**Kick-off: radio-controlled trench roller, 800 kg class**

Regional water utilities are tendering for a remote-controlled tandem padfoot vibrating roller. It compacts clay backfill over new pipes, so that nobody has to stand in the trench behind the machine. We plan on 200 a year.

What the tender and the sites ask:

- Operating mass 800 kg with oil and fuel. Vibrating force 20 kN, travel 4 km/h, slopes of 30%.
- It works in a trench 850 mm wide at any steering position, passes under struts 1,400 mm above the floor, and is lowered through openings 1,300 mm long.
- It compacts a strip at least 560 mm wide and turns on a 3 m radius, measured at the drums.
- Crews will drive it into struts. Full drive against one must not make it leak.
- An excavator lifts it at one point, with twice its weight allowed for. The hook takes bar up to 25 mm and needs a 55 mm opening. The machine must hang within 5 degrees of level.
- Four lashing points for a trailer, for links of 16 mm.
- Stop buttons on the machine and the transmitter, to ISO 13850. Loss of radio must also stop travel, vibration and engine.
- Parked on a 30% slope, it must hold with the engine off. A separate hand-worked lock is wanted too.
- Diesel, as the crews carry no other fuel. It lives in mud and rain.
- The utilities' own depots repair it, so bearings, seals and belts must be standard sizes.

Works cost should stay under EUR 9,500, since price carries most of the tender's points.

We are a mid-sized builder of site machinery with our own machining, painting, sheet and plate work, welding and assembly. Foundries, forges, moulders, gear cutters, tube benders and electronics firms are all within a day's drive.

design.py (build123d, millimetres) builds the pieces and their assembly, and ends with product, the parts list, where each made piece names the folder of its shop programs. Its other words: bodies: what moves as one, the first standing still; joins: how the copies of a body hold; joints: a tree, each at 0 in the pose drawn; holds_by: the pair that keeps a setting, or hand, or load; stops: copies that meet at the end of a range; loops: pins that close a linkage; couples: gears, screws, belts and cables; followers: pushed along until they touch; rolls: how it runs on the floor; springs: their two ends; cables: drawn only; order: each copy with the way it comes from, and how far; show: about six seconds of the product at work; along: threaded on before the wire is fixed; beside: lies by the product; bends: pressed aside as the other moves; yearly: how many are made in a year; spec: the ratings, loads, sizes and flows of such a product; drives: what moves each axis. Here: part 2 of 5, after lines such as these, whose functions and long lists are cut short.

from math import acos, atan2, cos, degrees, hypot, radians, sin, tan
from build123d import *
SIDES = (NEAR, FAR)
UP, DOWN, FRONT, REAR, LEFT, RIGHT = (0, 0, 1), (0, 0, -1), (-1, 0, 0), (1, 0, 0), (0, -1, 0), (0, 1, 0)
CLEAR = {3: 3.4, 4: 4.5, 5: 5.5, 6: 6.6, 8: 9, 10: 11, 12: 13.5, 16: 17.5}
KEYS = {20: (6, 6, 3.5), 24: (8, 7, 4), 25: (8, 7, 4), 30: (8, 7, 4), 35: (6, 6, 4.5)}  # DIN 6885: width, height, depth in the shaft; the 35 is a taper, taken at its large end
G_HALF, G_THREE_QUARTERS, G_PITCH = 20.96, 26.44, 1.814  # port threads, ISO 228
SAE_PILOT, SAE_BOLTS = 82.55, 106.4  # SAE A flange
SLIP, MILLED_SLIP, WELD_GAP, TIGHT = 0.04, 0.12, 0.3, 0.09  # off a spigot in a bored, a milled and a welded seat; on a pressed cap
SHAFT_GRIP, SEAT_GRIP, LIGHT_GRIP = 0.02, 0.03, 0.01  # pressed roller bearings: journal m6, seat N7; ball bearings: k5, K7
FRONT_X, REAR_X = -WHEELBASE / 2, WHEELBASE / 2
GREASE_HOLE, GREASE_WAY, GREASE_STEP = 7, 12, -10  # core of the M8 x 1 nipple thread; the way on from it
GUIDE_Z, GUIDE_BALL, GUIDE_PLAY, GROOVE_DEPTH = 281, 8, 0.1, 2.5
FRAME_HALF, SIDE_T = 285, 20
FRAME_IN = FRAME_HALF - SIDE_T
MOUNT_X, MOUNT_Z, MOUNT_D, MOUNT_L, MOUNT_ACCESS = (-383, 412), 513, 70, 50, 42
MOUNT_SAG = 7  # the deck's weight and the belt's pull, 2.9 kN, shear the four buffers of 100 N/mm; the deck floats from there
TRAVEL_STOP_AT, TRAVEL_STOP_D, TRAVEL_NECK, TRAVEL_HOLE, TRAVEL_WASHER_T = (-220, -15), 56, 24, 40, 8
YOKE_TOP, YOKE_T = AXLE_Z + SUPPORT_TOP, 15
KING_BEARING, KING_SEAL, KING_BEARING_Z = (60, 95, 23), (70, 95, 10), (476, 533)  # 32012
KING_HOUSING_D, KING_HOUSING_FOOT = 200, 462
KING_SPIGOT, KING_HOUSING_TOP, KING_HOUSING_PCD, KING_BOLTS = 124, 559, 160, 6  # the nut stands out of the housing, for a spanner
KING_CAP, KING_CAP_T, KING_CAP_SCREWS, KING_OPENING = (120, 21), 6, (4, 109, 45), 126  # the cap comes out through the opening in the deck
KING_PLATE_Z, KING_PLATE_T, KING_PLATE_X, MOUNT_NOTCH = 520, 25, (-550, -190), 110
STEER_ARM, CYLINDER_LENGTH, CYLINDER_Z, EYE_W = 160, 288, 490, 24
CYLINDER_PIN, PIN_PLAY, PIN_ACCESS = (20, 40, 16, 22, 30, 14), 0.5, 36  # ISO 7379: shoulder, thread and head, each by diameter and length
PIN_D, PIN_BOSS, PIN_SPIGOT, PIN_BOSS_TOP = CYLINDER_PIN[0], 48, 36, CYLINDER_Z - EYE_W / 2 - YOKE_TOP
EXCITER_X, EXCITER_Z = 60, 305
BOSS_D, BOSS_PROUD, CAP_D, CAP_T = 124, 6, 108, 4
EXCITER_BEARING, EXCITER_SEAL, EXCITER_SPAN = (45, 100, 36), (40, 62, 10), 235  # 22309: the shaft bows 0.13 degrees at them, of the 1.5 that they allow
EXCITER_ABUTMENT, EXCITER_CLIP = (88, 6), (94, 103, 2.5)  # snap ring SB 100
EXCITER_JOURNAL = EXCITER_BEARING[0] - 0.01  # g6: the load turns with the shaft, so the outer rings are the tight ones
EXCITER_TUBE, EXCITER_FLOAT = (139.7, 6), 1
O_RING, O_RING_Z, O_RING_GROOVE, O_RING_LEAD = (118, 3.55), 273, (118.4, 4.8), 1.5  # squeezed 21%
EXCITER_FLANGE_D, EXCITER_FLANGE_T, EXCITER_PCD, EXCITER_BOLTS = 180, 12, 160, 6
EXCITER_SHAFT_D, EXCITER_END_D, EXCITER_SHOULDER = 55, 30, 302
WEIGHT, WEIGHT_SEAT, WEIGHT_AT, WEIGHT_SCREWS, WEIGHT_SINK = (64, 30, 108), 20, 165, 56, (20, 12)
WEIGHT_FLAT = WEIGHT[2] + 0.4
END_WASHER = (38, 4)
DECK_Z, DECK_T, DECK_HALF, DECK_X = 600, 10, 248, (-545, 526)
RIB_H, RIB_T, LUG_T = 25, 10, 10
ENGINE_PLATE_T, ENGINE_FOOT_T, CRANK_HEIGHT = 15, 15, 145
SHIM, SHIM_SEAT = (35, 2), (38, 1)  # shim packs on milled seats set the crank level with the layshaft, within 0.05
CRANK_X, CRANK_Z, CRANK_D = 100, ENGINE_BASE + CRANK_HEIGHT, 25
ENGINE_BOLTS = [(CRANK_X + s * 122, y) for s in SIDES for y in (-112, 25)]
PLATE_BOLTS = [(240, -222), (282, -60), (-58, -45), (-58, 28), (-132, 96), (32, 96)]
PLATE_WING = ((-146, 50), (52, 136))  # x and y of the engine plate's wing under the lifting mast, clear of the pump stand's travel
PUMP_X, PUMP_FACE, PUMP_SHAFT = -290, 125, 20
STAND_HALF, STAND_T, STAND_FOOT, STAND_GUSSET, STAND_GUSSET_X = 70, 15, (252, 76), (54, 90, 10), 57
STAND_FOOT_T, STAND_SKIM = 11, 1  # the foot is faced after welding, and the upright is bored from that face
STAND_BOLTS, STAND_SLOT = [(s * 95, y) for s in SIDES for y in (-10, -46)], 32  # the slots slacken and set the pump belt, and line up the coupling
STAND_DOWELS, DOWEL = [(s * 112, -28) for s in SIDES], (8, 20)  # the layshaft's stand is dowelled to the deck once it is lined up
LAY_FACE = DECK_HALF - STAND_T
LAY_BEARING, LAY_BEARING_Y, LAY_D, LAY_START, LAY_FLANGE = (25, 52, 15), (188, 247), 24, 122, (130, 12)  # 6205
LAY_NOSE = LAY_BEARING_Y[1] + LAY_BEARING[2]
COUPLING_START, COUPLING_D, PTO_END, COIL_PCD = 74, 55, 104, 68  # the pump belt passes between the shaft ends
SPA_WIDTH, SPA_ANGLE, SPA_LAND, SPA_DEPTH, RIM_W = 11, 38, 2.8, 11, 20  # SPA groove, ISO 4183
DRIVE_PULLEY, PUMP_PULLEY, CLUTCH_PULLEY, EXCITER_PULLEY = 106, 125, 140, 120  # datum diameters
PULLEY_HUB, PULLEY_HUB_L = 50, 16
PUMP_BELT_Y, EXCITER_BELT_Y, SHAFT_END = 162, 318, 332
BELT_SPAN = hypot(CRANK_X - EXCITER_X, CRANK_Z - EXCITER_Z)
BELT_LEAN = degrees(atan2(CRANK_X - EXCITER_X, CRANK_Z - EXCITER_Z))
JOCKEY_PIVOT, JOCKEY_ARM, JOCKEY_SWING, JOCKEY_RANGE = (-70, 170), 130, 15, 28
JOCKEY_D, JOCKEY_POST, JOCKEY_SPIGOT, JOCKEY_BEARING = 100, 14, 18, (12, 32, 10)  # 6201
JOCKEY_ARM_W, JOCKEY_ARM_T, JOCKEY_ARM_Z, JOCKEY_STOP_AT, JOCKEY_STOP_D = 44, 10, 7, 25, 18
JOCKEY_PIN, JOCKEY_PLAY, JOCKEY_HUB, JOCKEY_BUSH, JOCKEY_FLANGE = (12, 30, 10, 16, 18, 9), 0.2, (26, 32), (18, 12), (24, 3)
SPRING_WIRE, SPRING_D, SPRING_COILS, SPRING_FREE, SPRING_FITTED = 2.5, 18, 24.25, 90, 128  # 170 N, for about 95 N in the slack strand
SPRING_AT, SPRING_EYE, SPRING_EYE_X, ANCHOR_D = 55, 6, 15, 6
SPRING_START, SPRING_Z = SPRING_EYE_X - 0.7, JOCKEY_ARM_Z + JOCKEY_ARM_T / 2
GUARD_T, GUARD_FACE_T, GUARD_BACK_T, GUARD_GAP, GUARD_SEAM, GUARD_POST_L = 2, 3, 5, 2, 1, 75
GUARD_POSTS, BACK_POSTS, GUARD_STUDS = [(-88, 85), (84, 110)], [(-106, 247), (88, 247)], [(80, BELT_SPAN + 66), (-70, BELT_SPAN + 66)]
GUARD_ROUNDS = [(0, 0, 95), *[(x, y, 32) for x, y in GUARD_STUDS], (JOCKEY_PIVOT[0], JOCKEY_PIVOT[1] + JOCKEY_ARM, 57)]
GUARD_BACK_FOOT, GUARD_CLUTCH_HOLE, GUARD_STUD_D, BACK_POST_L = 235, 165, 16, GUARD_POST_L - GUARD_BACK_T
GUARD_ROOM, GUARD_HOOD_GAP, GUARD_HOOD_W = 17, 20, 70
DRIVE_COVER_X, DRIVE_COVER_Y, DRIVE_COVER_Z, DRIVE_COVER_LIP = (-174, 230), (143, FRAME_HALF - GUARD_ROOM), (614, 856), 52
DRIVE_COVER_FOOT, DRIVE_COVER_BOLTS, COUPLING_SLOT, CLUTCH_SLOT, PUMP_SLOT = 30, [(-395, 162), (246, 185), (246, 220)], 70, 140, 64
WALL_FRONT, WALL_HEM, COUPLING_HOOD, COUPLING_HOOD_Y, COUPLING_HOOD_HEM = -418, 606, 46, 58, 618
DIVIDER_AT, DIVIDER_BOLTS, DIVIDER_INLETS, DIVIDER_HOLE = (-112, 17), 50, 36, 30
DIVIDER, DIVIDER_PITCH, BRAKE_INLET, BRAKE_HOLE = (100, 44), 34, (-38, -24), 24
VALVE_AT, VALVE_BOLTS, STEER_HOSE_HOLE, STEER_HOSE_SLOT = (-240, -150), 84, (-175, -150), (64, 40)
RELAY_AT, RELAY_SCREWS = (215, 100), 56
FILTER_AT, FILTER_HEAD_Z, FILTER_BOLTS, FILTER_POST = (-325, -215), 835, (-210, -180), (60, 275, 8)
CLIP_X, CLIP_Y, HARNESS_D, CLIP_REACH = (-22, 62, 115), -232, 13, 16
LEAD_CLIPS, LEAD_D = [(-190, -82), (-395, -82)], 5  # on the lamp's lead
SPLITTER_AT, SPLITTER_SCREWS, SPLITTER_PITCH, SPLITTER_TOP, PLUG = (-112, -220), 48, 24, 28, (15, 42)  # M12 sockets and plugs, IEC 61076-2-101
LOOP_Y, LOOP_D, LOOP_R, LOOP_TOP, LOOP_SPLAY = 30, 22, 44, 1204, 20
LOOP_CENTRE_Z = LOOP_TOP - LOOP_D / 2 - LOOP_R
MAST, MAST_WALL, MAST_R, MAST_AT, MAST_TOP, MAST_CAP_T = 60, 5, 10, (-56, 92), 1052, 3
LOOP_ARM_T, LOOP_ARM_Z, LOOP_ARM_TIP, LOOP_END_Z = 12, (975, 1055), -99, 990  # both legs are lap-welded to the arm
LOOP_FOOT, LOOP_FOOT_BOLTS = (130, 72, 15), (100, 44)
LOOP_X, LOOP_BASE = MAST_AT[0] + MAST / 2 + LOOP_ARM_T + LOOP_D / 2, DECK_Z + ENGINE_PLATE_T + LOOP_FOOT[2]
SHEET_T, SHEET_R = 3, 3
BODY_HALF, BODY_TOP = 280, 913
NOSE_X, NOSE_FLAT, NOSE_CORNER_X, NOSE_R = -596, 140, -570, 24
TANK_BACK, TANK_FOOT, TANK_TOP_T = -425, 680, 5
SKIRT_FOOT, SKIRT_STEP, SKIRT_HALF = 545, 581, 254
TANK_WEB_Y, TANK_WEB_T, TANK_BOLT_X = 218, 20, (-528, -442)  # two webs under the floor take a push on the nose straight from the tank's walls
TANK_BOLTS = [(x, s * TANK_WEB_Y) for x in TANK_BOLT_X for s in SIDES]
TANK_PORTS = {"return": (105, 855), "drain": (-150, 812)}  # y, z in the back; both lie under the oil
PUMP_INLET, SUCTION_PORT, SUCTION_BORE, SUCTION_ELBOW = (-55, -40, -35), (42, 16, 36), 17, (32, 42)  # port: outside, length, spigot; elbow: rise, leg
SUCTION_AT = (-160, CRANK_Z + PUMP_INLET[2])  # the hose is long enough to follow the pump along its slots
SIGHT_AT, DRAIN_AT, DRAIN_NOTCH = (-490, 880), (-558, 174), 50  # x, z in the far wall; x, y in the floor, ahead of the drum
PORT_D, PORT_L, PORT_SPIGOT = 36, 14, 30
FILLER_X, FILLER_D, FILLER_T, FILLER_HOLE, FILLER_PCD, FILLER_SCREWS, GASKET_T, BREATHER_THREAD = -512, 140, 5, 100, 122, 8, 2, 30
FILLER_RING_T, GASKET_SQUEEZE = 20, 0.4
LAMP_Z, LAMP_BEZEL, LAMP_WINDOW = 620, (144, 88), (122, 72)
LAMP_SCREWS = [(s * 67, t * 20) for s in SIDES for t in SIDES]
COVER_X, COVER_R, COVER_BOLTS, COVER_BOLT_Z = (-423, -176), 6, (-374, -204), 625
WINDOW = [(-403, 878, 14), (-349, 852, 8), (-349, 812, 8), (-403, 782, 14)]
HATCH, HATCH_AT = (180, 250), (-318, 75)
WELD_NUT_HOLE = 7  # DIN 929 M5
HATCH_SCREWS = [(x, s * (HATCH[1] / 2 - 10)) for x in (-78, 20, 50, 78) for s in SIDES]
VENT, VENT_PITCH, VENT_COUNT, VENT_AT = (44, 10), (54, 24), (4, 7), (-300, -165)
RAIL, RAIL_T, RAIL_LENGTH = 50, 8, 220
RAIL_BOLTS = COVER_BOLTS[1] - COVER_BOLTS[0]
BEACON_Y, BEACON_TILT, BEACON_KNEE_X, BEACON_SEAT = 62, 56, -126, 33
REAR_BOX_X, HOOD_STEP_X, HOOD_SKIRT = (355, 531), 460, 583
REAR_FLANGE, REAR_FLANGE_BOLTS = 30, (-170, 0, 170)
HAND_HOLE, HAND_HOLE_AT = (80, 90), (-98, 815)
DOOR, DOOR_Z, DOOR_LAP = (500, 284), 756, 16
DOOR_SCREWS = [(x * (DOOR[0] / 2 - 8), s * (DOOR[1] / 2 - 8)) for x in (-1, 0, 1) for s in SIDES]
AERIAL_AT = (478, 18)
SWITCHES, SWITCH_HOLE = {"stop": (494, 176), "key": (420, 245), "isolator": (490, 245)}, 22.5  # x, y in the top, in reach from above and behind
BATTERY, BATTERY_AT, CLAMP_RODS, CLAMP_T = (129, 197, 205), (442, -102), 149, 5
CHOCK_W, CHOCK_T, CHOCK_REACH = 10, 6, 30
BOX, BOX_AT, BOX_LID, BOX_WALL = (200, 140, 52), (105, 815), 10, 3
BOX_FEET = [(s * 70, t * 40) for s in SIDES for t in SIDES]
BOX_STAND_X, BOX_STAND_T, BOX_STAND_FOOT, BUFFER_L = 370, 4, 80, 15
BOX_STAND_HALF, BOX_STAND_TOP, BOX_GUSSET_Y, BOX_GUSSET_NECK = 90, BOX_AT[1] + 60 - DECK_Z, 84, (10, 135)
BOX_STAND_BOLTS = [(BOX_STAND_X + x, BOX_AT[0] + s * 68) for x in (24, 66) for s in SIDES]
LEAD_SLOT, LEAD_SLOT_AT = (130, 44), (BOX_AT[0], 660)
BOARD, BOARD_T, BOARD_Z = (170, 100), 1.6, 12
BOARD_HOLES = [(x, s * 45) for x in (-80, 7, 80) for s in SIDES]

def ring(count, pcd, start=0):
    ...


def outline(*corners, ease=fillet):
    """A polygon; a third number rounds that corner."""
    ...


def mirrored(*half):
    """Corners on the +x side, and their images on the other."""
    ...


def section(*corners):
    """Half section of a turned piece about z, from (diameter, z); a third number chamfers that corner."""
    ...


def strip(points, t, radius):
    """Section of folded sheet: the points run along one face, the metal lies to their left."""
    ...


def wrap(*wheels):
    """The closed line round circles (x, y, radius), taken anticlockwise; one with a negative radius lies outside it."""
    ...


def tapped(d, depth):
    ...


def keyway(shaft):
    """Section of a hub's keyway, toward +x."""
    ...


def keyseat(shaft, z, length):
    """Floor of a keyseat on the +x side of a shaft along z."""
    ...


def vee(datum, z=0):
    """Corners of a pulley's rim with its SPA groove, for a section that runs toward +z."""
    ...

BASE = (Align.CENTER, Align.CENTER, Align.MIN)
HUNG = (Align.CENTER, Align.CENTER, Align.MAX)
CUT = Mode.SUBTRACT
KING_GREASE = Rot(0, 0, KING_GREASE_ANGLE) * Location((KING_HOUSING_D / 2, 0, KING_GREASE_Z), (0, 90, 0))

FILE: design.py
def make_kingpin_housing():
    with BuildPart() as p:
        bore, spigot, lower, upper = KING_BEARING[1] - SEAT_GRIP, KING_SPIGOT - MILLED_SLIP, KING_BEARING_Z[0] + KING_BEARING[2], KING_BEARING_Z[1]
        revolve(section((bore, KING_HOUSING_FOOT, 1), (KING_HOUSING_D, KING_HOUSING_FOOT, 2), (KING_HOUSING_D, KING_PLATE_Z, 1), (spigot, KING_PLATE_Z),
                        (spigot, KING_HOUSING_TOP, 1), (bore, KING_HOUSING_TOP, 1), (bore, upper), (86, upper), (86, lower), (bore, lower)), Axis.Z)
        with Locations(*[(x, y, KING_PLATE_Z) for x, y in ring(KING_BOLTS, KING_HOUSING_PCD, 30)]):
            add(tapped(12, 24), mode=CUT)
        with Locations(*[(x, y, KING_HOUSING_TOP) for x, y in ring(*KING_CAP_SCREWS)]):
            add(tapped(5, 12), mode=CUT)
        with Locations(KING_GREASE):  # M8 x 1
            Cylinder(8 / 2, 10, align=HUNG, mode=CUT)
            Cylinder(GREASE_HOLE / 2, KING_HOUSING_D / 2, align=HUNG, mode=CUT)
    return p.part


def make_kingpin_cap():
    """z = 0 on the housing. Spent grease leaves through the vent in its top."""
    with BuildPart() as p:
        (outside, high), spigot, room = KING_CAP, KING_BEARING[1] - SEAT_GRIP - MILLED_SLIP, 89
        revolve(section((room, -2), (spigot, -2, 0.5), (spigot, 0), (outside, 0), (outside, high, 1), (8, high), (8, high - KING_CAP_T), (room, high - KING_CAP_T)), Axis.Z)
        with Locations(*ring(*KING_CAP_SCREWS)):
            Hole(CLEAR[5] / 2)
    return p.part


PIN_SEAT = PIN_BOSS_TOP + EYE_W + PIN_PLAY - CYLINDER_PIN[1]


def make_cylinder_boss():
    """z = 0 on the plate. The pin's shoulder stands in its bore, so the thread takes no shear."""
    with BuildPart() as p:
        spigot, thread_d = PIN_SPIGOT - WELD_GAP, CYLINDER_PIN[2]
        revolve(section((thread_d, -YOKE_T), (spigot, -YOKE_T, 2), (spigot, 0), (PIN_BOSS, 0), (PIN_BOSS, PIN_BOSS_TOP, 1), (PIN_D, PIN_BOSS_TOP, 0.8), (PIN_D, PIN_SEAT), (thread_d, PIN_SEAT)), Axis.Z)
    return p.part


# ---------------------------------------------------------------- exciter (z is the distance from the machine's middle)

def make_exciter_tube():
    with BuildPart() as p:
        with BuildSketch():
            Circle(EXCITER_TUBE[0] / 2)
            Circle(EXCITER_TUBE[0] / 2 - EXCITER_TUBE[1], mode=CUT)
        extrude(amount=FRAME_IN, both=True)
        with Locations(Rotation(90, 0, 0)):  # oil drain, M10 x 1
            Cylinder(10 / 2, EXCITER_TUBE[0], align=BASE, mode=CUT)
    return p.part


def make_exciter_boss():
    """Bearing, circlip and cap go in from outside, and the seat is bored from there."""
    with BuildPart() as p:
        bore, clip, face = EXCITER_BEARING[1] - SEAT_GRIP, EXCITER_SPAN + EXCITER_BEARING[2], FRAME_HALF + BOSS_PROUD
        abutment, back, groove, beyond = EXCITER_ABUTMENT[0], EXCITER_SPAN - EXCITER_ABUTMENT[1], EXCITER_CLIP[1], clip + EXCITER_CLIP[2] + 0.15
        revolve(section((abutment, back, 0.5), (BOSS_D - WELD_GAP, back, 1), (BOSS_D - WELD_GAP, face, 1), (bore, face, 0.8), (bore, beyond), (groove, beyond), (groove, clip), (bore, clip),
                        (bore, EXCITER_SPAN), (abutment, EXCITER_SPAN)), Axis.Z)
    return p.part


def make_exciter_cap():
    with BuildPart() as p:
        spigot = EXCITER_BEARING[1] - SEAT_GRIP + TIGHT
        revolve(section((8, -8), (spigot, -8, 0.8), (spigot, 0), (CAP_D, 0), (CAP_D, CAP_T, 1), (8, CAP_T)), Axis.Z)
    return p.part


def make_exciter_housing():
    with BuildPart() as p:
        bore, seat, face = EXCITER_BEARING[1] - SEAT_GRIP, EXCITER_SPAN + EXCITER_BEARING[2], FRAME_HALF + EXCITER_FLANGE_T
        seal, spigot, root = face - EXCITER_SEAL[2], BOSS_D - MILLED_SLIP, O_RING_GROOVE[0]
        first, last = (O_RING_Z + s * O_RING_GROOVE[1] / 2 for s in SIDES)
        revolve(section((bore, EXCITER_SPAN, 1), (spigot, EXCITER_SPAN, 1), (spigot, first), (root, first), (root, last), (spigot, last),
                        (spigot, FRAME_HALF), (EXCITER_FLANGE_D, FRAME_HALF, 0.5), (EXCITER_FLANGE_D, face, 1),
                        (EXCITER_SEAL[1], face, 0.8), (EXCITER_SEAL[1], seal), (52, seal), (52, seat + 3), (EXCITER_ABUTMENT[0], seat + 3), (EXCITER_ABUTMENT[0], seat), (bore, seat)), Axis.Z)
        with Locations(*[(x, y, face) for x, y in ring(EXCITER_BOLTS, EXCITER_PCD)]):
            Hole(CLEAR[10] / 2)
    return p.part


EXCITER_KEY = (EXCITER_END_D, 316.5, 25)  # shaft, place, length


def make_exciter_shaft():
    """The weights' flats and the keyseat face +x."""
    with BuildPart() as p:
        journal, out, end, seat = EXCITER_JOURNAL, EXCITER_SPAN + EXCITER_BEARING[2], SHAFT_END - 1, EXCITER_END_D - 0.02
        shoulder = EXCITER_SPAN - EXCITER_FLOAT / 2
        revolve(section((0, -out), (journal, -out, 1), (journal, -shoulder), (EXCITER_SHAFT_D, -shoulder, 0.5), (EXCITER_SHAFT_D, shoulder, 0.5), (journal, shoulder),
                        (journal, out, 1), (EXCITER_SEAL[0], out), (EXCITER_SEAL[0], EXCITER_SHOULDER, 1), (seat, EXCITER_SHOULDER), (seat, end, 1), (0, end)), Axis.Z)
        with Locations(*[(WEIGHT_SEAT, 0, s * WEIGHT_AT) for s in SIDES]):
            Box(EXCITER_SHAFT_D, EXCITER_SHAFT_D, WEIGHT_FLAT, align=(Align.MIN, Align.CENTER, Align.CENTER), mode=CUT)
        with Locations(*[Location((WEIGHT_SEAT, 0, s * WEIGHT_AT + t * WEIGHT_SCREWS / 2), (0, 90, 0)) for s in SIDES for t in SIDES]):
            add(tapped(12, 21), mode=CUT)
        extrude(keyseat(*EXCITER_KEY), 10, mode=CUT)
        with Locations((0, 0, end)):
            add(tapped(10, 20), mode=CUT)
    return p.part


def make_eccentric_weight():
    with BuildPart() as p:
        wide, high, long = WEIGHT
        Box(long, wide, high, align=BASE)
        with Locations(*[(s * WEIGHT_SCREWS / 2, 0, high) for s in SIDES]):
            CounterBoreHole(CLEAR[12] / 2, WEIGHT_SINK[0] / 2, WEIGHT_SINK[1])
    return p.part


def make_exciter_pulley():
    with BuildPart() as p:
        back, face = EXCITER_SHOULDER - EXCITER_BELT_Y, SHAFT_END - EXCITER_BELT_Y
        revolve(section((EXCITER_END_D, back, 0.5), (PULLEY_HUB, back, 1), (PULLEY_HUB, -RIM_W / 2), *vee(EXCITER_PULLEY),
                        (PULLEY_HUB, RIM_W / 2), (PULLEY_HUB, face, 1), (EXCITER_END_D, face, 0.5)), Axis.Z)
        extrude(keyway(EXCITER_END_D), RIM_W, both=True, mode=CUT)
    return p.part


def make_end_washer():
    with BuildPart() as p:
        Cylinder(END_WASHER[0] / 2, END_WASHER[1], align=BASE)
        Hole(CLEAR[10] / 2)
    return p.part


def make_jockey_arm():
    """About its pivot, with the roller toward +y; the spring hooks into the small hole."""
    with BuildPart() as p:
        with BuildSketch():
            with Locations((0, JOCKEY_ARM / 2)):
                SlotCenterToCenter(JOCKEY_ARM, JOCKEY_ARM_W, rotation=90)
        extrude(amount=JOCKEY_ARM_T)
        Hole(JOCKEY_HUB[0] / 2)
        with Locations((0, JOCKEY_ARM)):
            Hole(JOCKEY_SPIGOT / 2)
        with Locations((SPRING_EYE_X, SPRING_AT)):
            Hole(SPRING_EYE / 2)
    return p.part


JOCKEY_HUB_Z = (JOCKEY_PLAY + JOCKEY_FLANGE[1], JOCKEY_PIN[1] - JOCKEY_PLAY - JOCKEY_FLANGE[1])


def make_jockey_hub():
    """z = 0 on the side plate; a flanged bush is pressed into each end."""
    with BuildPart() as p:
        bore, spigot, collar, (low, high) = JOCKEY_BUSH[0], JOCKEY_HUB[0] - WELD_GAP, JOCKEY_HUB[1], JOCKEY_HUB_Z
        revolve(section((bore, low, 0.5), (collar, low, 0.5), (collar, JOCKEY_ARM_Z), (spigot, JOCKEY_ARM_Z), (spigot, high, 0.5), (bore, high, 0.5)), Axis.Z)
    return p.part


def make_jockey_post():
    with BuildPart() as p:
        spigot, foot = JOCKEY_SPIGOT - WELD_GAP, 2 - JOCKEY_ARM_T
        revolve(section((12, foot), (spigot, foot, 1), (spigot, 0), (24, 0), (24, JOCKEY_POST - 2, 0.5), (18, JOCKEY_POST - 2), (18, JOCKEY_POST), (12, JOCKEY_POST)), Axis.Z)
    return p.part


JOCKEY_SEAT = FRAME_HALF + JOCKEY_ARM_Z + JOCKEY_ARM_T + JOCKEY_POST - EXCITER_BELT_Y


def make_jockey_pulley():
    with BuildPart() as p:
        bore, clip, face = JOCKEY_BEARING[1] - LIGHT_GRIP, JOCKEY_SEAT + JOCKEY_BEARING[2], RIM_W / 2 + 2  # groove for DIN 472 32 x 1.2
        revolve(section((27, -RIM_W / 2), (JOCKEY_D, -RIM_W / 2, 1), (JOCKEY_D, face, 1), (bore, face, 0.5), (bore, clip + 1.3), (33.7, clip + 1.3), (33.7, clip), (bore, clip),
                        (bore, JOCKEY_SEAT), (27, JOCKEY_SEAT)), Axis.Z)
    return p.part


def make_jockey_spring():
    """Its loops stand across each other: one goes through the arm, the other round the anchor."""
    loop, bore = (SPRING_D - SPRING_WIRE) / 2, SPRING_D - 2 * SPRING_WIRE
    start, end = 2 * loop - SPRING_WIRE, SPRING_FITTED - 2 * loop + SPRING_WIRE
    with BuildPart() as p:
        revolve(section((bore, start), (SPRING_D, start), (SPRING_D, end), (bore, end)), Axis.Z)
        with Locations(Location((0, 0, loop), (90, 0, 0)), Location((0, 0, SPRING_FITTED - loop), (0, 90, 0))):
            Torus(loop, SPRING_WIRE / 2)
        with Locations((0, 0, -SPRING_WIRE), (0, 0, SPRING_FITTED)):
            Cylinder(SPRING_D, SPRING_WIRE, align=BASE, mode=CUT)
    return p.part


def guard_outline(inset=0):
    return Face(wrap(*[(x, y, radius - inset) for x, y, radius in GUARD_ROUNDS]))


def make_belt_guard():
    with BuildPart() as p:
        extrude(guard_outline(), GUARD_FACE_T, dir=UP)
        with Locations(*GUARD_POSTS, *BACK_POSTS, *GUARD_STUDS):
            Hole(CLEAR[8] / 2)
    return p.part


def make_guard_rim():
    """One strip, with its seam at the top; z = 0 on the guard's face."""
    with BuildPart() as p:
        with BuildSketch():
            add(guard_outline())
            add(guard_outline(GUARD_T), mode=CUT)
            with Locations((0, BELT_SPAN)):
                Rectangle(GUARD_SEAM, BELT_SPAN, align=(Align.CENTER, Align.MIN), mode=CUT)
        extrude(amount=GUARD_POST_L - GUARD_GAP, dir=DOWN)
    return p.part


def make_guard_back():
    """The clutch floats with the deck in its hole."""
    with BuildPart() as p:
        with BuildSketch():
            add(guard_outline(GUARD_T + GUARD_GAP))
            with Locations((0, GUARD_BACK_FOOT)):
                Rectangle(BELT_SPAN, BELT_SPAN, align=(Align.CENTER, Align.MAX), mode=CUT)
            with Locations((0, BELT_SPAN)):
                Circle(GUARD_CLUTCH_HOLE / 2, mode=CUT)
        extrude(amount=GUARD_BACK_T, dir=UP)
        with Locations(*BACK_POSTS):
            Hole(CLEAR[8] / 2)
    return p.part


def make_guard_stud():
    with BuildPart() as p:
        Cylinder(GUARD_STUD_D / 2, BACK_POST_L, align=HUNG)
        add(tapped(8, 16), mode=CUT)
    return p.part


def make_drive_cover():
    """Top and rear wall, between the side walls. The front lip shuts the pump cover's open end, and the clutch's lead passes under the rear wall."""
    with BuildPart() as p:
        (front, back), (near, far), (hem, top) = DRIVE_COVER_X, DRIVE_COVER_Y, DRIVE_COVER_Z
        way = [(back + DRIVE_COVER_FOOT, DECK_Z + GUARD_T), (back, DECK_Z + GUARD_T), (back, top), (front + GUARD_T, top), (front + GUARD_T, top + DRIVE_COVER_LIP)]
        extrude(Plane.XZ.offset(GUARD_T - far) * strip(way, GUARD_T, GUARD_T), far - near - 2 * GUARD_T)
        first, last = DRIVE_COVER_BOLTS[1][1] - 24, DRIVE_COVER_BOLTS[2][1] + 24
        with BuildSketch(Plane.YZ.offset(back - GUARD_T)):
            add(outline((near, DECK_Z), (first, DECK_Z), (first, hem), (near, hem)))
            add(outline((last, DECK_Z), (far, DECK_Z), (far, hem + 35), (last, hem + 35)))
        extrude(amount=2 * DRIVE_COVER_FOOT, mode=CUT)
        with Locations(*[(x, y, DECK_Z) for x, y in DRIVE_COVER_BOLTS[1:]]):
            Hole(CLEAR[8] / 2, GUARD_T)
    return p.part


def drive_wall(hem, slot, *more):
    """A side wall of that cover; it drops over the layshaft."""
    (front, back), top = DRIVE_COVER_X, DRIVE_COVER_Z[1]
    with BuildSketch() as s:
        add([outline((front, hem, 6), (back, hem, 6), (back, top, 2 * GUARD_T), (front, top)), *more])
        with Locations((CRANK_X, DECK_Z)):
            SlotCenterToCenter(2 * (CRANK_Z - DECK_Z), slot, rotation=90, mode=CUT)
    return s.sketch


def make_inner_drive_wall():
    """It runs on to the tank and up to the pump cover's top, and drops over the pump's shaft too."""
    with BuildPart() as p:
        (x, y), (front, _), (hem, top) = DRIVE_COVER_BOLTS[0], DRIVE_COVER_X, DRIVE_COVER_Z
        step, roof = CRANK_X - STAND_FOOT[0] / 2 - 5, top + DRIVE_COVER_LIP
        with BuildSketch():
            add(drive_wall(hem, COUPLING_SLOT))
            add(outline((WALL_FRONT, WALL_HEM), (step, WALL_HEM), (step, top), (front + GUARD_T, top), (front + GUARD_T, roof), (WALL_FRONT, roof, 6)))
            with Locations((PUMP_X, DECK_Z)):
                SlotCenterToCenter(2 * (CRANK_Z - DECK_Z), PUMP_SLOT, rotation=90, mode=CUT)
        extrude(amount=GUARD_T)
        foot = strip([(hem, GUARD_T), (DECK_Z, GUARD_T), (DECK_Z, -DRIVE_COVER_FOOT)], GUARD_T, GUARD_T)
        extrude(Plane.YZ.offset(x) * foot, 20, both=True)
        with Locations(Location((x, DECK_Z, DRIVE_COVER_Y[0] + GUARD_T - y), (90, 0, 0))):
            Hole(CLEAR[8] / 2, 2 * GUARD_T)
    return p.part


def make_coupling_hood():
    """An arch from the inner wall to the engine's block."""
    with BuildPart() as p:
        with BuildSketch(Plane.XZ.offset(-DRIVE_COVER_Y[0])):
            with Locations((CRANK_X, CRANK_Z)):
                for radius, mode in ((COUPLING_HOOD, Mode.ADD), (COUPLING_HOOD - GUARD_T, CUT)):
                    Circle(radius, mode=mode)
                    Rectangle(2 * radius, CRANK_Z - COUPLING_HOOD_HEM, align=(Align.CENTER, Align.MAX), mode=mode)
        extrude(amount=DRIVE_COVER_Y[0] - COUPLING_HOOD_Y)
    return p.part


def guard_head(gap):
    """The head of the belt guard with a gap round it, in the plane of the cover's outer wall."""
    with BuildSketch() as s:
        add(Location((EXCITER_X, EXCITER_Z, 0), (0, 180, BELT_LEAN)) * guard_outline(-gap))
        with Locations((CRANK_X, WALL_HEM)):
            Rectangle(BELT_SPAN, WALL_HEM, align=(Align.CENTER, Align.MAX), mode=CUT)
    return s.sketch


def make_outer_drive_wall():
    with BuildPart() as p:
        extrude(drive_wall(DECK_Z, CLUTCH_SLOT, guard_head(GUARD_HOOD_GAP + GUARD_T)), GUARD_T)
    return p.part


def make_guard_hood():
    """An arch from the outer wall over the belt guard; it lifts off with the cover."""
    with BuildPart() as p:
        with BuildSketch():
            add(guard_head(GUARD_HOOD_GAP + GUARD_T))
            add(guard_head(GUARD_HOOD_GAP), mode=CUT)
        extrude(amount=GUARD_HOOD_W, dir=DOWN)
    return p.part


# ---------------------------------------------------------------- deck and layshaft

STANDS = [(PUMP_X, PUMP_FACE), (CRANK_X, LAY_FACE)]
LOOP_BOLTS = [(MAST_AT[0] + s * LOOP_FOOT_BOLTS[0] / 2, MAST_AT[1] + t * LOOP_FOOT_BOLTS[1] / 2) for s in SIDES for t in SIDES]
DIVIDER_BOLTS_AT = [(DIVIDER_AT[0] + s * DIVIDER_BOLTS / 2, DIVIDER_AT[1]) for s in SIDES]
DIVIDER_HOLES = [(DIVIDER_AT[0], DIVIDER_AT[1] + s * DIVIDER_INLETS / 2) for s in SIDES]
STAND_BOLTS_AT = [(x + u, y + v) for x, y in STANDS for u, v in STAND_BOLTS]
VALVE_BOLTS_AT = [(VALVE_AT[0], VALVE_AT[1] + s * VALVE_BOLTS / 2) for s in SIDES]
REAR_FLANGE_AT = [(REAR_BOX_X[0] - 17, y) for y in REAR_FLANGE_BOLTS]

RODS_AT = [(BATTERY_AT[0] + s * CLAMP_RODS / 2, BATTERY_AT[1]) for s in SIDES]
CLIP_SCREWS = [(x, y + CLIP_REACH) for x, y in [(x, CLIP_Y) for x in CLIP_X] + LEAD_CLIPS]
RELAY_SCREWS_AT = [(RELAY_AT[0] + s * RELAY_SCREWS / 2, RELAY_AT[1]) for s in SIDES]
DOWELS_AT = [(CRANK_X + u, LAY_FACE + v) for u, v in STAND_DOWELS]
SPLITTER_SCREWS_AT = [(SPLITTER_AT[0] + s * SPLITTER_SCREWS / 2, SPLITTER_AT[1]) for s in SIDES]


def make_deck():
    """With the pump cover off, the kingpin's nut and the rod eye's pin are reached through it."""
    with BuildPart() as p:
        with BuildSketch():
            add(outline((DECK_X[0], -DECK_HALF, 10), (DECK_X[1], -DECK_HALF, 10), (DECK_X[1], DECK_HALF, 10), (DECK_X[0], DECK_HALF, 10)))
            with Locations(STEER_HOSE_HOLE):
                SlotOverall(*STEER_HOSE_SLOT, rotation=90, mode=CUT)
            with Locations(DRAIN_AT):
                Circle(DRAIN_NOTCH / 2, mode=CUT)
            with Locations(DIVIDER_AT):
                SlotCenterToCenter(DIVIDER_INLETS, DIVIDER_HOLE, rotation=90, mode=CUT)
                with Locations(BRAKE_INLET):
                    Circle(BRAKE_HOLE / 2, mode=CUT)
        extrude(amount=DECK_T)
        for diameter, places in ((10, PLATE_BOLTS + STAND_BOLTS_AT), (8, VALVE_BOLTS_AT + REAR_FLANGE_AT + BOX_STAND_BOLTS + DRIVE_COVER_BOLTS), (DOWEL[0], DOWELS_AT),
                                 (6, RODS_AT + CLIP_SCREWS + SPLITTER_SCREWS_AT + RELAY_SCREWS_AT), (CLEAR[10], TANK_BOLTS), (CLEAR[8], DIVIDER_BOLTS_AT), (TRAVEL_HOLE, [TRAVEL_STOP_AT]),
                                 (KING_OPENING, [(FRONT_X, 0)]), (PIN_ACCESS, [(FRONT_X, STEER_ARM)])):
            with Locations(*places):
                Hole(diameter / 2)
    return p.part


def make_deck_rib():
    with BuildPart() as p:
        half = (DECK_X[1] - DECK_X[0]) / 2 - 15
        extrude(outline(*mirrored((half - 15, -RIB_H), (half, -8), (half, 0))), RIB_T)
    return p.part


def make_deck_lug():
    with BuildPart() as p:
        with BuildSketch():
            top = DECK_Z - DECK_T - MOUNT_Z + MOUNT_SAG
            add(outline(*mirrored((MOUNT_D / 2 + 2, 0), (MOUNT_D / 2 + 10, top))))
            Circle(MOUNT_D / 2 + 2)
        extrude(amount=LUG_T)
        Hole(CLEAR[12] / 2)
    return p.part


def make_cover_rail():
    """Angle along z, its corner on the axis; the leg along y takes the cover's bolts."""
    with BuildPart() as p:
        extrude(outline((0, 0), (RAIL, 0), (RAIL, RAIL_T), (RAIL_T, RAIL_T), (RAIL_T, RAIL), (0, RAIL)), RAIL_LENGTH / 2, both=True)
        with Locations(*[Location((0, COVER_BOLT_Z - DECK_Z, s * RAIL_BOLTS / 2), (0, 90, 0)) for s in SIDES]):
            Hole(8 / 2)
    return p.part


def make_filter_post():
    with BuildPart() as p:
        wide, high, thick = FILTER_POST
        extrude(outline(*mirrored((wide / 2, 0), (wide / 2, high, 8))), thick)
        with Locations(*[(y - sum(FILTER_BOLTS) / 2, FILTER_HEAD_Z + 20 - DECK_Z) for y in FILTER_BOLTS]):
            Hole(CLEAR[8] / 2)
    return p.part


def make_engine_plate():
    with BuildPart() as p:
        (front, back), (near, far) = PLATE_WING
        extrude(outline((-78, -132, 10), (190, -132, 10), (190, -205, 5), (168, -205, 5), (168, -DECK_HALF, 5), (307, -DECK_HALF, 10), (307, near, 10),
                        (back, near, 10), (back, far, 10), (front, far, 10), (front, near, 10), (-78, near, 10)), ENGINE_PLATE_T)
        with Locations(*[(x, y, ENGINE_PLATE_T) for x, y in ENGINE_BOLTS]):
            CounterBoreHole(10 / 2, SHIM_SEAT[0] / 2, SHIM_SEAT[1])
        with Locations(*LOOP_BOLTS):
            Hole(12 / 2)
        with Locations(*PLATE_BOLTS):
            Hole(CLEAR[10] / 2)
    return p.part


def make_stand_foot():
    """y = 0 lies under the upright's flange face."""
    with BuildPart() as p:
        with BuildSketch():
            with Locations((0, STAND_T - STAND_FOOT[1] / 2)):
                RectangleRounded(*STAND_FOOT, 8)
            with Locations(*STAND_BOLTS):
                SlotCenterToCenter(STAND_SLOT, CLEAR[10], mode=CUT)
        extrude(amount=STAND_FOOT_T)
        with Locations(*STAND_DOWELS):
            Hole(DOWEL[0] / 2)
    return p.part


def make_stand_upright():
    with BuildPart() as p:
        with BuildSketch():
            add(outline(*mirrored((STAND_HALF, DECK_Z + STAND_FOOT_T - CRANK_Z), (STAND_HALF, 0))))
            Circle(STAND_HALF)
        extrude(amount=STAND_T)
        Hole(SAE_PILOT / 2)  # SAE A, two bolts
        with Locations(*ring(2, SAE_BOLTS)):
            Hole(10 / 2)
    return p.part


def make_stand_gusset():
    with BuildPart() as p:
        long, high, thick = STAND_GUSSET
        extrude(outline((0, 0), (long, 0), (long, 8), (8, high), (0, high)), thick)
    return p.part


def make_layshaft_housing():
    with BuildPart() as p:
        bore, body, first, flange = LAY_BEARING[1] - LIGHT_GRIP, SAE_PILOT - SLIP, LAY_BEARING_Y[0], LAY_FACE - LAY_FLANGE[1]
        revolve(section((bore, first, 0.5), (70, first, 1), (70, flange), (LAY_FLANGE[0], flange, 1), (LAY_FLANGE[0], LAY_FACE, 0.5), (body, LAY_FACE), (body, LAY_NOSE, 1),
                        (bore, LAY_NOSE, 0.5), (bore, LAY_BEARING_Y[1]), (46, LAY_BEARING_Y[1]), (46, first + LAY_BEARING[2]), (bore, first + LAY_BEARING[2])), Axis.Z)
        with Locations(*[(x, y, LAY_FACE) for x, y in ring(2, SAE_BOLTS)]):
            Hole(CLEAR[10] / 2)
        with Locations(*[(x, y, LAY_NOSE) for x, y in ring(4, COIL_PCD, 45)]):
            add(tapped(5, 15), mode=CUT)
    return p.part


LAY_KEYS = [(LAY_D, 137, 25), (LAY_D, 172, 25), (LAY_D, 280, 25)]  # coupling, pulley, clutch


def make_layshaft():
    with BuildPart() as p:
        journal, seat, first, end = LAY_BEARING[0] + LIGHT_GRIP, LAY_D - 0.02, LAY_BEARING_Y[0], SHAFT_END - 1
        revolve(section((0, LAY_START), (seat, LAY_START, 1), (seat, first), (journal, first), (journal, first + LAY_BEARING[2]), (31, first + LAY_BEARING[2], 0.5),
                        (31, LAY_BEARING_Y[1], 0.5), (journal, LAY_BEARING_Y[1]), (journal, LAY_NOSE), (seat, LAY_NOSE), (seat, end, 1), (0, end)), Axis.Z)
        for key in LAY_KEYS:
            extrude(keyseat(*key), 10, mode=CUT)
        with Locations((0, 0, end)):
            add(tapped(10, 20), mode=CUT)
    return p.part


PULLEY_SCREW_Z = RIM_W / 2 + 7


def make_keyed_pulley(datum, bore):
    """The set screw bears on the key; the hub's nose bears on a bearing's inner ring only."""
    with BuildPart() as p:
        nose = RIM_W / 2 + PULLEY_HUB_L
        revolve(section((bore, -RIM_W / 2, 0.5), *vee(datum), (PULLEY_HUB, RIM_W / 2), (PULLEY_HUB, nose - 2, 0.5), (33, nose - 2), (33, nose), (bore, nose, 0.5)), Axis.Z)
        extrude(keyway(bore), nose, both=True, mode=CUT)
        with Locations(Location((0, 0, PULLEY_SCREW_Z), (0, 90, 0))):
            Cylinder(6 / 2, PULLEY_HUB, align=BASE, mode=CUT)
    return p.part


def make_drive_pulley():
    return make_keyed_pulley(DRIVE_PULLEY, LAY_D)


def make_pump_pulley():
    return make_keyed_pulley(PUMP_PULLEY, PUMP_SHAFT)


def loop_path():
    """Up the far leg, over the crown, and down the splayed near leg."""
    z, splay = LOOP_CENTRE_Z, radians(LOOP_SPLAY)
    leave = (LOOP_Y - LOOP_R * cos(splay), z + LOOP_R * sin(splay))
    with BuildLine(Plane.YZ) as path:
        Line((LOOP_Y + LOOP_R, LOOP_END_Z), (LOOP_Y + LOOP_R, z))
        ThreePointArc((LOOP_Y + LOOP_R, z), (LOOP_Y, z + LOOP_R), leave)
        Line(leave, (leave[0] - (leave[1] - LOOP_END_Z) * tan(splay), LOOP_END_Z))
    return path.wire()


def make_lifting_loop():
    with BuildPart() as p:
        with BuildSketch(Plane((0, LOOP_Y + LOOP_R, LOOP_END_Z))):
            Circle(LOOP_D / 2)
        sweep(path=loop_path())
    return p.part


def make_loop_arm():
    """x across the machine, y up."""
    with BuildPart() as p:
        (low, high), heel = LOOP_ARM_Z, MAST_AT[1] + MAST / 2 - MAST_R
        extrude(outline((LOOP_ARM_TIP, low, 8), (heel, low, 8), (heel, high, 8), (LOOP_ARM_TIP + (high - low) * tan(radians(LOOP_SPLAY)), high, 8)), LOOP_ARM_T)
    return p.part


def make_loop_mast():
    with BuildPart() as p:
        with BuildSketch():
            RectangleRounded(MAST, MAST, MAST_R)
            RectangleRounded(MAST - 2 * MAST_WALL, MAST - 2 * MAST_WALL, MAST_R - MAST_WALL, mode=CUT)
        extrude(amount=MAST_TOP - LOOP_BASE)
    return p.part


def make_mast_cap():
    with BuildPart() as p:
        with BuildSketch():
            RectangleRounded(MAST - MAST_WALL, MAST - MAST_WALL, MAST_R - MAST_WALL / 2)
        extrude(amount=MAST_CAP_T)
    return p.part


def make_loop_foot():
    with BuildPart() as p:
        with BuildSketch():
            RectangleRounded(*LOOP_FOOT[:2], 8)
        extrude(amount=LOOP_FOOT[2])
        with GridLocations(*LOOP_FOOT_BOLTS, 2, 2):
            Hole(CLEAR[12] / 2)
    return p.part


# ---------------------------------------------------------------- oil tank and nose

NOSE = [(TANK_BACK, BODY_HALF), (NOSE_CORNER_X, BODY_HALF), (NOSE_X, NOSE_FLAT), (NOSE_X, -NOSE_FLAT), (NOSE_CORNER_X, -BODY_HALF), (TANK_BACK, -BODY_HALF)]
NOSE_RADII, NOSE_SLANT = [NOSE_R, SHEET_R, SHEET_R, NOSE_R], atan2(NOSE_CORNER_X - NOSE_X, BODY_HALF - NOSE_FLAT)


def tank_plan():
    """The room inside the tank's shell and back."""
    flat = (NOSE_X + SHEET_T, NOSE_FLAT - SHEET_T * tan(NOSE_SLANT / 2), SHEET_R)
    corner = (flat[0] + (BODY_HALF - SHEET_T - flat[1]) * tan(NOSE_SLANT), BODY_HALF - SHEET_T, NOSE_R)
    half = [(TANK_BACK - SHEET_T, BODY_HALF - SHEET_T), corner, flat]
    return outline(*half, *[(c[0], -c[1], *c[2:]) for c in half[::-1]])


def make_tank_shell():
    with BuildPart() as p:
        extrude(strip(NOSE, SHEET_T, NOSE_RADII), BODY_TOP - TANK_FOOT)
        with Locations(Location((SIGHT_AT[0], BODY_HALF, SIGHT_AT[1] - TANK_FOOT), (-90, 0, 0))):
            Hole((PORT_SPIGOT + WELD_GAP) / 2, SHEET_T)
    return p.part


def make_tank_floor():
    with BuildPart() as p:
        extrude(tank_plan(), SHEET_T)
        with Locations(DRAIN_AT):
            Hole((PORT_SPIGOT + WELD_GAP) / 2)
    return p.part


def make_tank_top():
    with BuildPart() as p:
        extrude(tank_plan(), TANK_TOP_T)
        with Locations((FILLER_X, 0)):
            Hole((FILLER_D + WELD_GAP) / 2)
    return p.part


def make_filler_ring():
    """Let into the tank's top. Its holes are blind, so that none passes the gasket."""
    with BuildPart() as p:
        Cylinder(FILLER_D / 2, FILLER_RING_T, align=BASE)
        Hole(FILLER_HOLE / 2)
        with Locations(*[(x, y, FILLER_RING_T) for x, y in ring(FILLER_SCREWS, FILLER_PCD)]):
            add(tapped(6, 12), mode=CUT)
    return p.part


def make_tank_back():
    with BuildPart() as p:
        extrude(outline(*mirrored((BODY_HALF - SHEET_T, TANK_FOOT), (BODY_HALF - SHEET_T, BODY_TOP))), SHEET_T)
        with Locations(*TANK_PORTS.values()):
            Hole((PORT_SPIGOT + WELD_GAP) / 2)
        with Locations(SUCTION_AT):
            Hole((SUCTION_PORT[2] + WELD_GAP) / 2)
    return p.part


def make_tank_port(bore=G_HALF, outside=PORT_D, long=PORT_L, spigot=PORT_SPIGOT):
    """Threaded right through."""
    with BuildPart() as p:
        revolve(section((bore, -SHEET_T - 1), (spigot, -SHEET_T - 1, 0.5), (spigot, 0), (outside, 0), (outside, long, 0.5), (bore, long)), Axis.Z)
    return p.part


def make_suction_port():
    return make_tank_port(G_THREE_QUARTERS, *SUCTION_PORT)


def make_tank_web():
    """x along the machine, y up from the deck. It reaches from the tank's front wall to its back."""
    with BuildPart() as p:
        high, nose = TANK_FOOT - DECK_Z, NOSE_X + (TANK_WEB_Y + TANK_WEB_T / 2 - NOSE_FLAT) * tan(NOSE_SLANT) + SHEET_T / cos(NOSE_SLANT) + WELD_GAP
        extrude(outline((DECK_X[0], 0), (TANK_BACK, 0), (TANK_BACK, high), (nose, high), (nose, high / 2)), TANK_WEB_T)
        with Locations(*[Location((x, 0, TANK_WEB_T / 2), (90, 0, 0)) for x in TANK_BOLT_X]):
            add(tapped(10, 19), mode=CUT)
    return p.part


def make_tank_lid():
    with BuildPart() as p:
        Cylinder(FILLER_D / 2, FILLER_T, align=BASE)
        Hole(BREATHER_THREAD / 2)  # M30 x 1.5
        with Locations(*ring(FILLER_SCREWS, FILLER_PCD)):
            Hole(CLEAR[6] / 2)
    return p.part


def make_tank_gasket():
    with BuildPart() as p:
        Cylinder(FILLER_D / 2, GASKET_T, align=BASE)
        Hole(FILLER_HOLE / 2)
        with Locations(*ring(FILLER_SCREWS, FILLER_PCD)):
            Hole(CLEAR[6] / 2)
    return p.part


def make_nose_skirt():
    """Its sides are cut up to clear the side plates."""
    with BuildPart() as p:
        extrude(Plane.XY.offset(SKIRT_FOOT) * strip(NOSE, SHEET_T, NOSE_RADII), TANK_FOOT - SKIRT_FOOT)
        end = NOSE_X + (SKIRT_HALF - NOSE_FLAT) * tan(NOSE_SLANT)
        with Locations(*[Location((end, s * SKIRT_HALF, SKIRT_FOOT), (0, 0, s * (90 - degrees(NOSE_SLANT)))) for s in SIDES]):
            Box(BODY_HALF, 2 * BODY_HALF, SKIRT_STEP - SKIRT_FOOT, align=(Align.MIN, Align.CENTER, Align.MIN), mode=CUT)
        with BuildSketch(Plane((NOSE_X, 0, LAMP_Z), x_dir=RIGHT, z_dir=REAR)):
            RectangleRounded(*LAMP_WINDOW, 6)
            with Locations(*LAMP_SCREWS):
                Circle(CLEAR[4] / 2)
        extrude(amount=SHEET_T, mode=CUT)
    return p.part


# ---------------------------------------------------------------- covers

def arch(x, foot, radius):
    """Section of a hood over the deck, across the machine at x."""
    return Plane.YZ.offset(x) * strip([(BODY_HALF, foot), (BODY_HALF, BODY_TOP), (-BODY_HALF, BODY_TOP), (-BODY_HALF, foot)], SHEET_T, radius)


def make_pump_cover():
    with BuildPart() as p:
        extrude(arch(COVER_X[0], DECK_Z, COVER_R), COVER_X[1] - COVER_X[0])
        with BuildSketch(Plane.XZ.offset(BODY_HALF)):  # window on the filter, and the slit beside the tank
            add(outline(*WINDOW))
            with Locations((COVER_X[0], 830)):
                RectangleRounded(14, 130, 3)
        extrude(amount=-SHEET_T, mode=CUT)
        with Locations(*[Location((x, 0, COVER_BOLT_Z), (90, 0, 0)) for x in COVER_BOLTS]):
            Hole(CLEAR[8] / 2)
        with BuildSketch(Plane.XY.offset(BODY_TOP)):
            with Locations(VENT_AT):
                with GridLocations(*VENT_PITCH, *VENT_COUNT):
                    SlotOverall(*VENT)
            with Locations(HATCH_AT):
                RectangleRounded(HATCH[0] - 24, HATCH[1] - 40, 10)
                with Locations(*HATCH_SCREWS):
                    Circle(WELD_NUT_HOLE / 2)
        extrude(amount=-SHEET_T, mode=CUT)
    return p.part


def make_panel(size, screws):
    with BuildPart() as p:
        with BuildSketch():
            RectangleRounded(*size, 8)
        extrude(amount=SHEET_T)
        with Locations(*screws):
            Hole(CLEAR[5] / 2)
    return p.part


def make_hatch():
    return make_panel(HATCH, HATCH_SCREWS)


def make_rear_door():
    return make_panel(DOOR, DOOR_SCREWS)


def make_beacon_bracket():
    """About its knee, on the cover's top."""
    with BuildPart() as p:
        tilt, long = radians(BEACON_TILT), BEACON_SEAT + 20
        extrude(Plane.XZ * strip([(-90, 0), (0, 0), (long * cos(tilt), long * sin(tilt))], SHEET_T, SHEET_R), 20, both=True)
        with Locations(Location((BEACON_SEAT * cos(tilt), 0, BEACON_SEAT * sin(tilt)), (0, -BEACON_TILT, 0))):
            Hole(CLEAR[8] / 2, 2 * SHEET_T)
    return p.part


def make_rear_hood():
    with BuildPart() as p:
        extrude(arch(REAR_BOX_X[0], DECK_Z, SHEET_R), REAR_BOX_X[1] - REAR_BOX_X[0])
        extrude(arch(HOOD_STEP_X, HOOD_SKIRT, SHEET_R), REAR_BOX_X[1] - HOOD_STEP_X)
        with Locations((*AERIAL_AT, BODY_TOP)):
            Hole(16.5 / 2, SHEET_T)
        with Locations(*[(x, y, BODY_TOP) for x, y in SWITCHES.values()]):
            Hole(SWITCH_HOLE / 2, SHEET_T)
    return p.part


WALL_CORNER = (BODY_HALF - SHEET_T, BODY_TOP - SHEET_T, SHEET_R)


def make_bulkhead():
    """Front wall of the rear housing, about its outer face: x across the machine, y up, z rearward."""
    with BuildPart() as p:
        knee = DECK_Z + 30
        extrude(outline(*mirrored((DECK_HALF - 36, knee), (DECK_HALF - 33, knee), (DECK_HALF - 33, DECK_Z), (WALL_CORNER[0], DECK_Z), WALL_CORNER)), SHEET_T)
        extrude(Plane.YZ * strip([(knee, SHEET_T), (DECK_Z, SHEET_T), (DECK_Z, -REAR_FLANGE)], SHEET_T, SHEET_R), DECK_HALF - 36, both=True)
        with BuildSketch():
            with Locations(HAND_HOLE_AT):
                RectangleRounded(*HAND_HOLE, 25)
            with Locations(LEAD_SLOT_AT):
                SlotOverall(*LEAD_SLOT)
        extrude(amount=SHEET_T, mode=CUT)
        with Locations(*[Location((y, DECK_Z, x - REAR_BOX_X[0]), (90, 0, 0)) for x, y in REAR_FLANGE_AT]):
            Hole(CLEAR[8] / 2, 2 * SHEET_T)
    return p.part


REAR_BOLT_Z = DECK_Z - DECK_T - (COVER_BOLT_Z - DECK_Z)


def make_rear_wall():
    with BuildPart() as p:
        with BuildSketch():
            add(outline(*mirrored((SKIRT_HALF, SKIRT_FOOT, 8), (SKIRT_HALF, HOOD_SKIRT, 3), (WALL_CORNER[0], HOOD_SKIRT), WALL_CORNER)))
            with Locations((0, DOOR_Z)):
                RectangleRounded(DOOR[0] - 2 * DOOR_LAP, DOOR[1] - 2 * DOOR_LAP, 12, mode=CUT)
        extrude(amount=SHEET_T)
        with Locations(*[(x, DOOR_Z + y) for x, y in DOOR_SCREWS]):
            Hole(WELD_NUT_HOLE / 2)
        with Locations(*[(s * RAIL_BOLTS / 2, REAR_BOLT_Z) for s in SIDES]):
            Hole(CLEAR[8] / 2)
    return p.part


# ---------------------------------------------------------------- battery clamp, control box stand, driver board

def make_battery_clamp():
    with BuildPart() as p:
        with BuildSketch():
            RectangleRounded(CLAMP_RODS + 18, 25, 4)
        extrude(amount=CLAMP_T)
        with Locations(*ring(2, CLAMP_RODS)):
            Hole(CLEAR[6] / 2)
    return p.part


def make_battery_chock():
    """Takes one end of the battery; y = 0 on the battery's end."""
    with BuildPart() as p:
        half = BATTERY[0] / 2 + 0.2
        extrude(outline(*mirrored((half, 0.2, 2), (half, -CHOCK_REACH), (half + CHOCK_W, -CHOCK_REACH, 4), (half + CHOCK_W, CHOCK_W, 6))), CHOCK_T)
    return p.part


def make_box_stand():
    """About its heel: x rearward, z up."""
    with BuildPart() as p:
        box_z = BOX_AT[1] - DECK_Z
        extrude(Plane.XZ * strip([(0, BOX_STAND_TOP), (0, 0), (BOX_STAND_FOOT, 0)], BOX_STAND_T, BOX_STAND_T), BOX_STAND_HALF, both=True)
        with BuildSketch(Plane.YZ):
            with Locations((0, LEAD_SLOT_AT[1] - DECK_Z)):
                SlotOverall(LEAD_SLOT[0] + 16, LEAD_SLOT[1] + 16)
        extrude(amount=BOX_STAND_T, mode=CUT)
        with Locations(*[Location((0, y, box_z + z), (0, 90, 0)) for y, z in BOX_FEET]):
            Hole(CLEAR[6] / 2, BOX_STAND_T)
        with Locations(*[(x - BOX_STAND_X, y - BOX_AT[0], 0) for x, y in BOX_STAND_BOLTS]):
            Hole(CLEAR[8] / 2, BOX_STAND_T)
    return p.part


def make_box_gusset():
    """About the stand's heel; its neck runs up behind the box."""
    with BuildPart() as p:
        t, (neck, knee) = BOX_STAND_T, BOX_GUSSET_NECK
        extrude(outline((t, 3 * t), (3 * t, t), (BOX_STAND_FOOT - t, t), (BOX_STAND_FOOT - t, 4 * t), (neck + t, knee), (neck + t, BOX_STAND_TOP - 4 * t), (t, BOX_STAND_TOP - t)), t)
    return p.part


def make_driver_board():
    with BuildPart() as p:
        Box(*BOARD, BOARD_T, align=BASE)
        with Locations(*BOARD_HOLES):
            Hole(3.2 / 2)
    return p.part


# ---------------------------------------------------------------- standard parts

HEXAGON = {4: (7, 2.8, 3.2), 6: (10, 4, 5.2), 8: (13, 5.3, 6.8), 10: (16, 6.4, 8.4), 12: (18, 7.5, 10.8), 20: (30, 12.5, 18)}  # across flats, head, nut
SOCKET = {3: (5.5, 2.5), 4: (7, 3), 5: (8.5, 4), 6: (10, 5), 8: (13, 6), 10: (16, 8), 12: (18, 10)}  # head, key
BUTTON = {4: (7.6, 2.2, 2.5), 5: (9.5, 2.75, 3), 6: (10.5, 3.3, 4)}  # head, height, key
WASHER = {8: (8.4, 16, 1.6), 10: (10.5, 20, 2), 12: (13, 24, 2.5)}


def hexagon(across, z=0):
    with BuildSketch(Plane.XY.offset(z)) as s:
        RegularPolygon(across / 2, 6, major_radius=False)
    return s.sketch


def make_hex_bolt(d, length):
    with BuildPart() as p:
        extrude(hexagon(HEXAGON[d][0]), HEXAGON[d][1])
        Cylinder(d / 2, length, align=HUNG)
    return p.part


def make_cap_screw(d, length):
    with BuildPart() as p:
        revolve(section((0, -length), (d, -length), (d, 0), (SOCKET[d][0], 0), (SOCKET[d][0], d, d / 10), (0, d)), Axis.Z)
        extrude(hexagon(SOCKET[d][1], d / 2), d, mode=CUT)
    return p.part


def make_button_screw(d, length):
    head, high, key = BUTTON[d]
    with BuildPart() as p:
        revolve(section((0, -length), (d, -length), (d, 0), (head, 0), (head, high / 5), (0.8 * head, 0.65 * high), (0.45 * head, high), (0, high)), Axis.Z)
        extrude(hexagon(key, high / 3), d, mode=CUT)
    return p.part


def make_sunk_screw(d, length, head, key):
    with BuildPart() as p:  # ISO 10642
        revolve(section((0, -length), (d, -length), (d, (d - head) / 2), (head, 0), (0, 0)), Axis.Z)
        extrude(hexagon(key, -key / 2), key / 2, mode=CUT)
    return p.part


def make_set_screw(d, length):
    with BuildPart() as p:
        Cylinder(d / 2, length, align=HUNG)
        extrude(hexagon(d / 2, -0.39 * length), length, mode=CUT)
    return p.part


def make_weld_nut():
    with BuildPart() as p:  # DIN 929 M5
        extrude(hexagon(9), 4)
        Cylinder(WELD_NUT_HOLE / 2 - 0.1, 0.7, align=HUNG)
        Hole(5 / 2)
    return p.part


def make_spacer(length):
    with BuildPart() as p:
        extrude(hexagon(13), length)
        Cylinder(8 / 2, 14, align=HUNG)
        with Locations((0, 0, length)):
            Cylinder(8 / 2, 17, align=HUNG, mode=CUT)
    return p.part


def make_shoulder_screw(d, long, thread_d, thread_l, head, high):
    with BuildPart() as p:  # ISO 7379
        revolve(section((0, -thread_l), (thread_d, -thread_l), (thread_d, 0), (d - SLIP, 0), (d - SLIP, long), (head, long), (head, long + high, 1), (0, long + high)), Axis.Z)
        extrude(hexagon(d / 2, long + high / 2), high, mode=CUT)
    return p.part


def make_dowel():
    with BuildPart() as p:  # ISO 2338
        revolve(section((0, 0), (DOWEL[0], 0, 0.8), (DOWEL[0], DOWEL[1], 0.8), (0, DOWEL[1])), Axis.Z)
    return p.part


def make_shim():
    """It slides in round its screw, toward +x."""
    with BuildPart() as p:
        with BuildSketch():
            Circle(SHIM[0] / 2)
            with Locations((SHIM[0] / 2, 0)):
                SlotCenterToCenter(SHIM[0], CLEAR[10], mode=CUT)
        extrude(amount=SHIM[1])
    return p.part


def make_jockey_bush():
    """z = 0 under the flange."""
    with BuildPart() as p:
        bore, (outside, long), (flange, thick) = JOCKEY_PIN[0], JOCKEY_BUSH, JOCKEY_FLANGE
        revolve(section((bore, thick - long), (outside + SEAT_GRIP, thick - long, 0.5), (outside + SEAT_GRIP, 0), (flange, 0), (flange, thick), (bore, thick)), Axis.Z)
    return p.part


def make_spring_anchor():
    with BuildPart() as p:
        neck, head = SPRING_Z - 2, SPRING_Z + 2
        revolve(section((0, -12), (8, -12), (8, 0), (12, 0), (12, neck), (ANCHOR_D, neck), (ANCHOR_D, head), (0, head)), Axis.Z)
        extrude(hexagon(10, head), 4)
    return p.part


def make_guide_screw():
    """z = 0 at the centre of its ball."""
    with BuildPart() as p:
        Sphere(GUIDE_BALL / 2)
        with Locations((0, 0, -1)):
            Cylinder(12 / 2, 16, align=BASE)
        extrude(hexagon(6, 10), 5, mode=CUT)
    return p.part


def make_o_ring(bore, cord):
    with BuildPart() as p:
        Torus((bore + cord) / 2, cord / 2)
    return p.part


def make_lock_nut(d):
    across, _, high = HEXAGON[d]
    with BuildPart() as p:
        extrude(hexagon(across), high)
        Cylinder(0.45 * across, high + max(0.3 * d, 1.8), align=BASE)
        Hole(d / 2)
    return p.part


def make_ring(bore, outside, width):
    with BuildPart() as p:
        Cylinder(outside / 2, width, align=BASE)
        Hole(bore / 2)
    return p.part


def make_inner_ring(bore, outside, width):
    return make_ring(bore, bore + 0.32 * (outside - bore), width)


def make_outer_ring(bore, outside, width):
    return make_ring(bore + 0.32 * (outside - bore) + 0.6, outside, width)


def make_seal(bore, outside, width):
    with BuildPart() as p:
        revolve(section((bore, 0), (bore + 3, 0), (bore + 5, width - 3), (outside - 4, width - 3), (outside - 4, 0), (outside, 0), (outside, width), (bore + 2, width), (bore + 2, 3), (bore, 2)), Axis.Z)
    return p.part


def make_circlip(bore, outside, thick):
    with BuildPart() as p:
        add(make_ring(bore, outside, thick))
        Box(outside, bore / 6, 2 * thick, align=(Align.MIN, Align.CENTER, Align.CENTER), mode=CUT)
    return p.part


def make_key(shaft, z, length):
    """In its seat, on a shaft along z."""
    with BuildPart() as p:
        extrude(keyseat(shaft, z, length), KEYS[shaft][1])
    return p.part
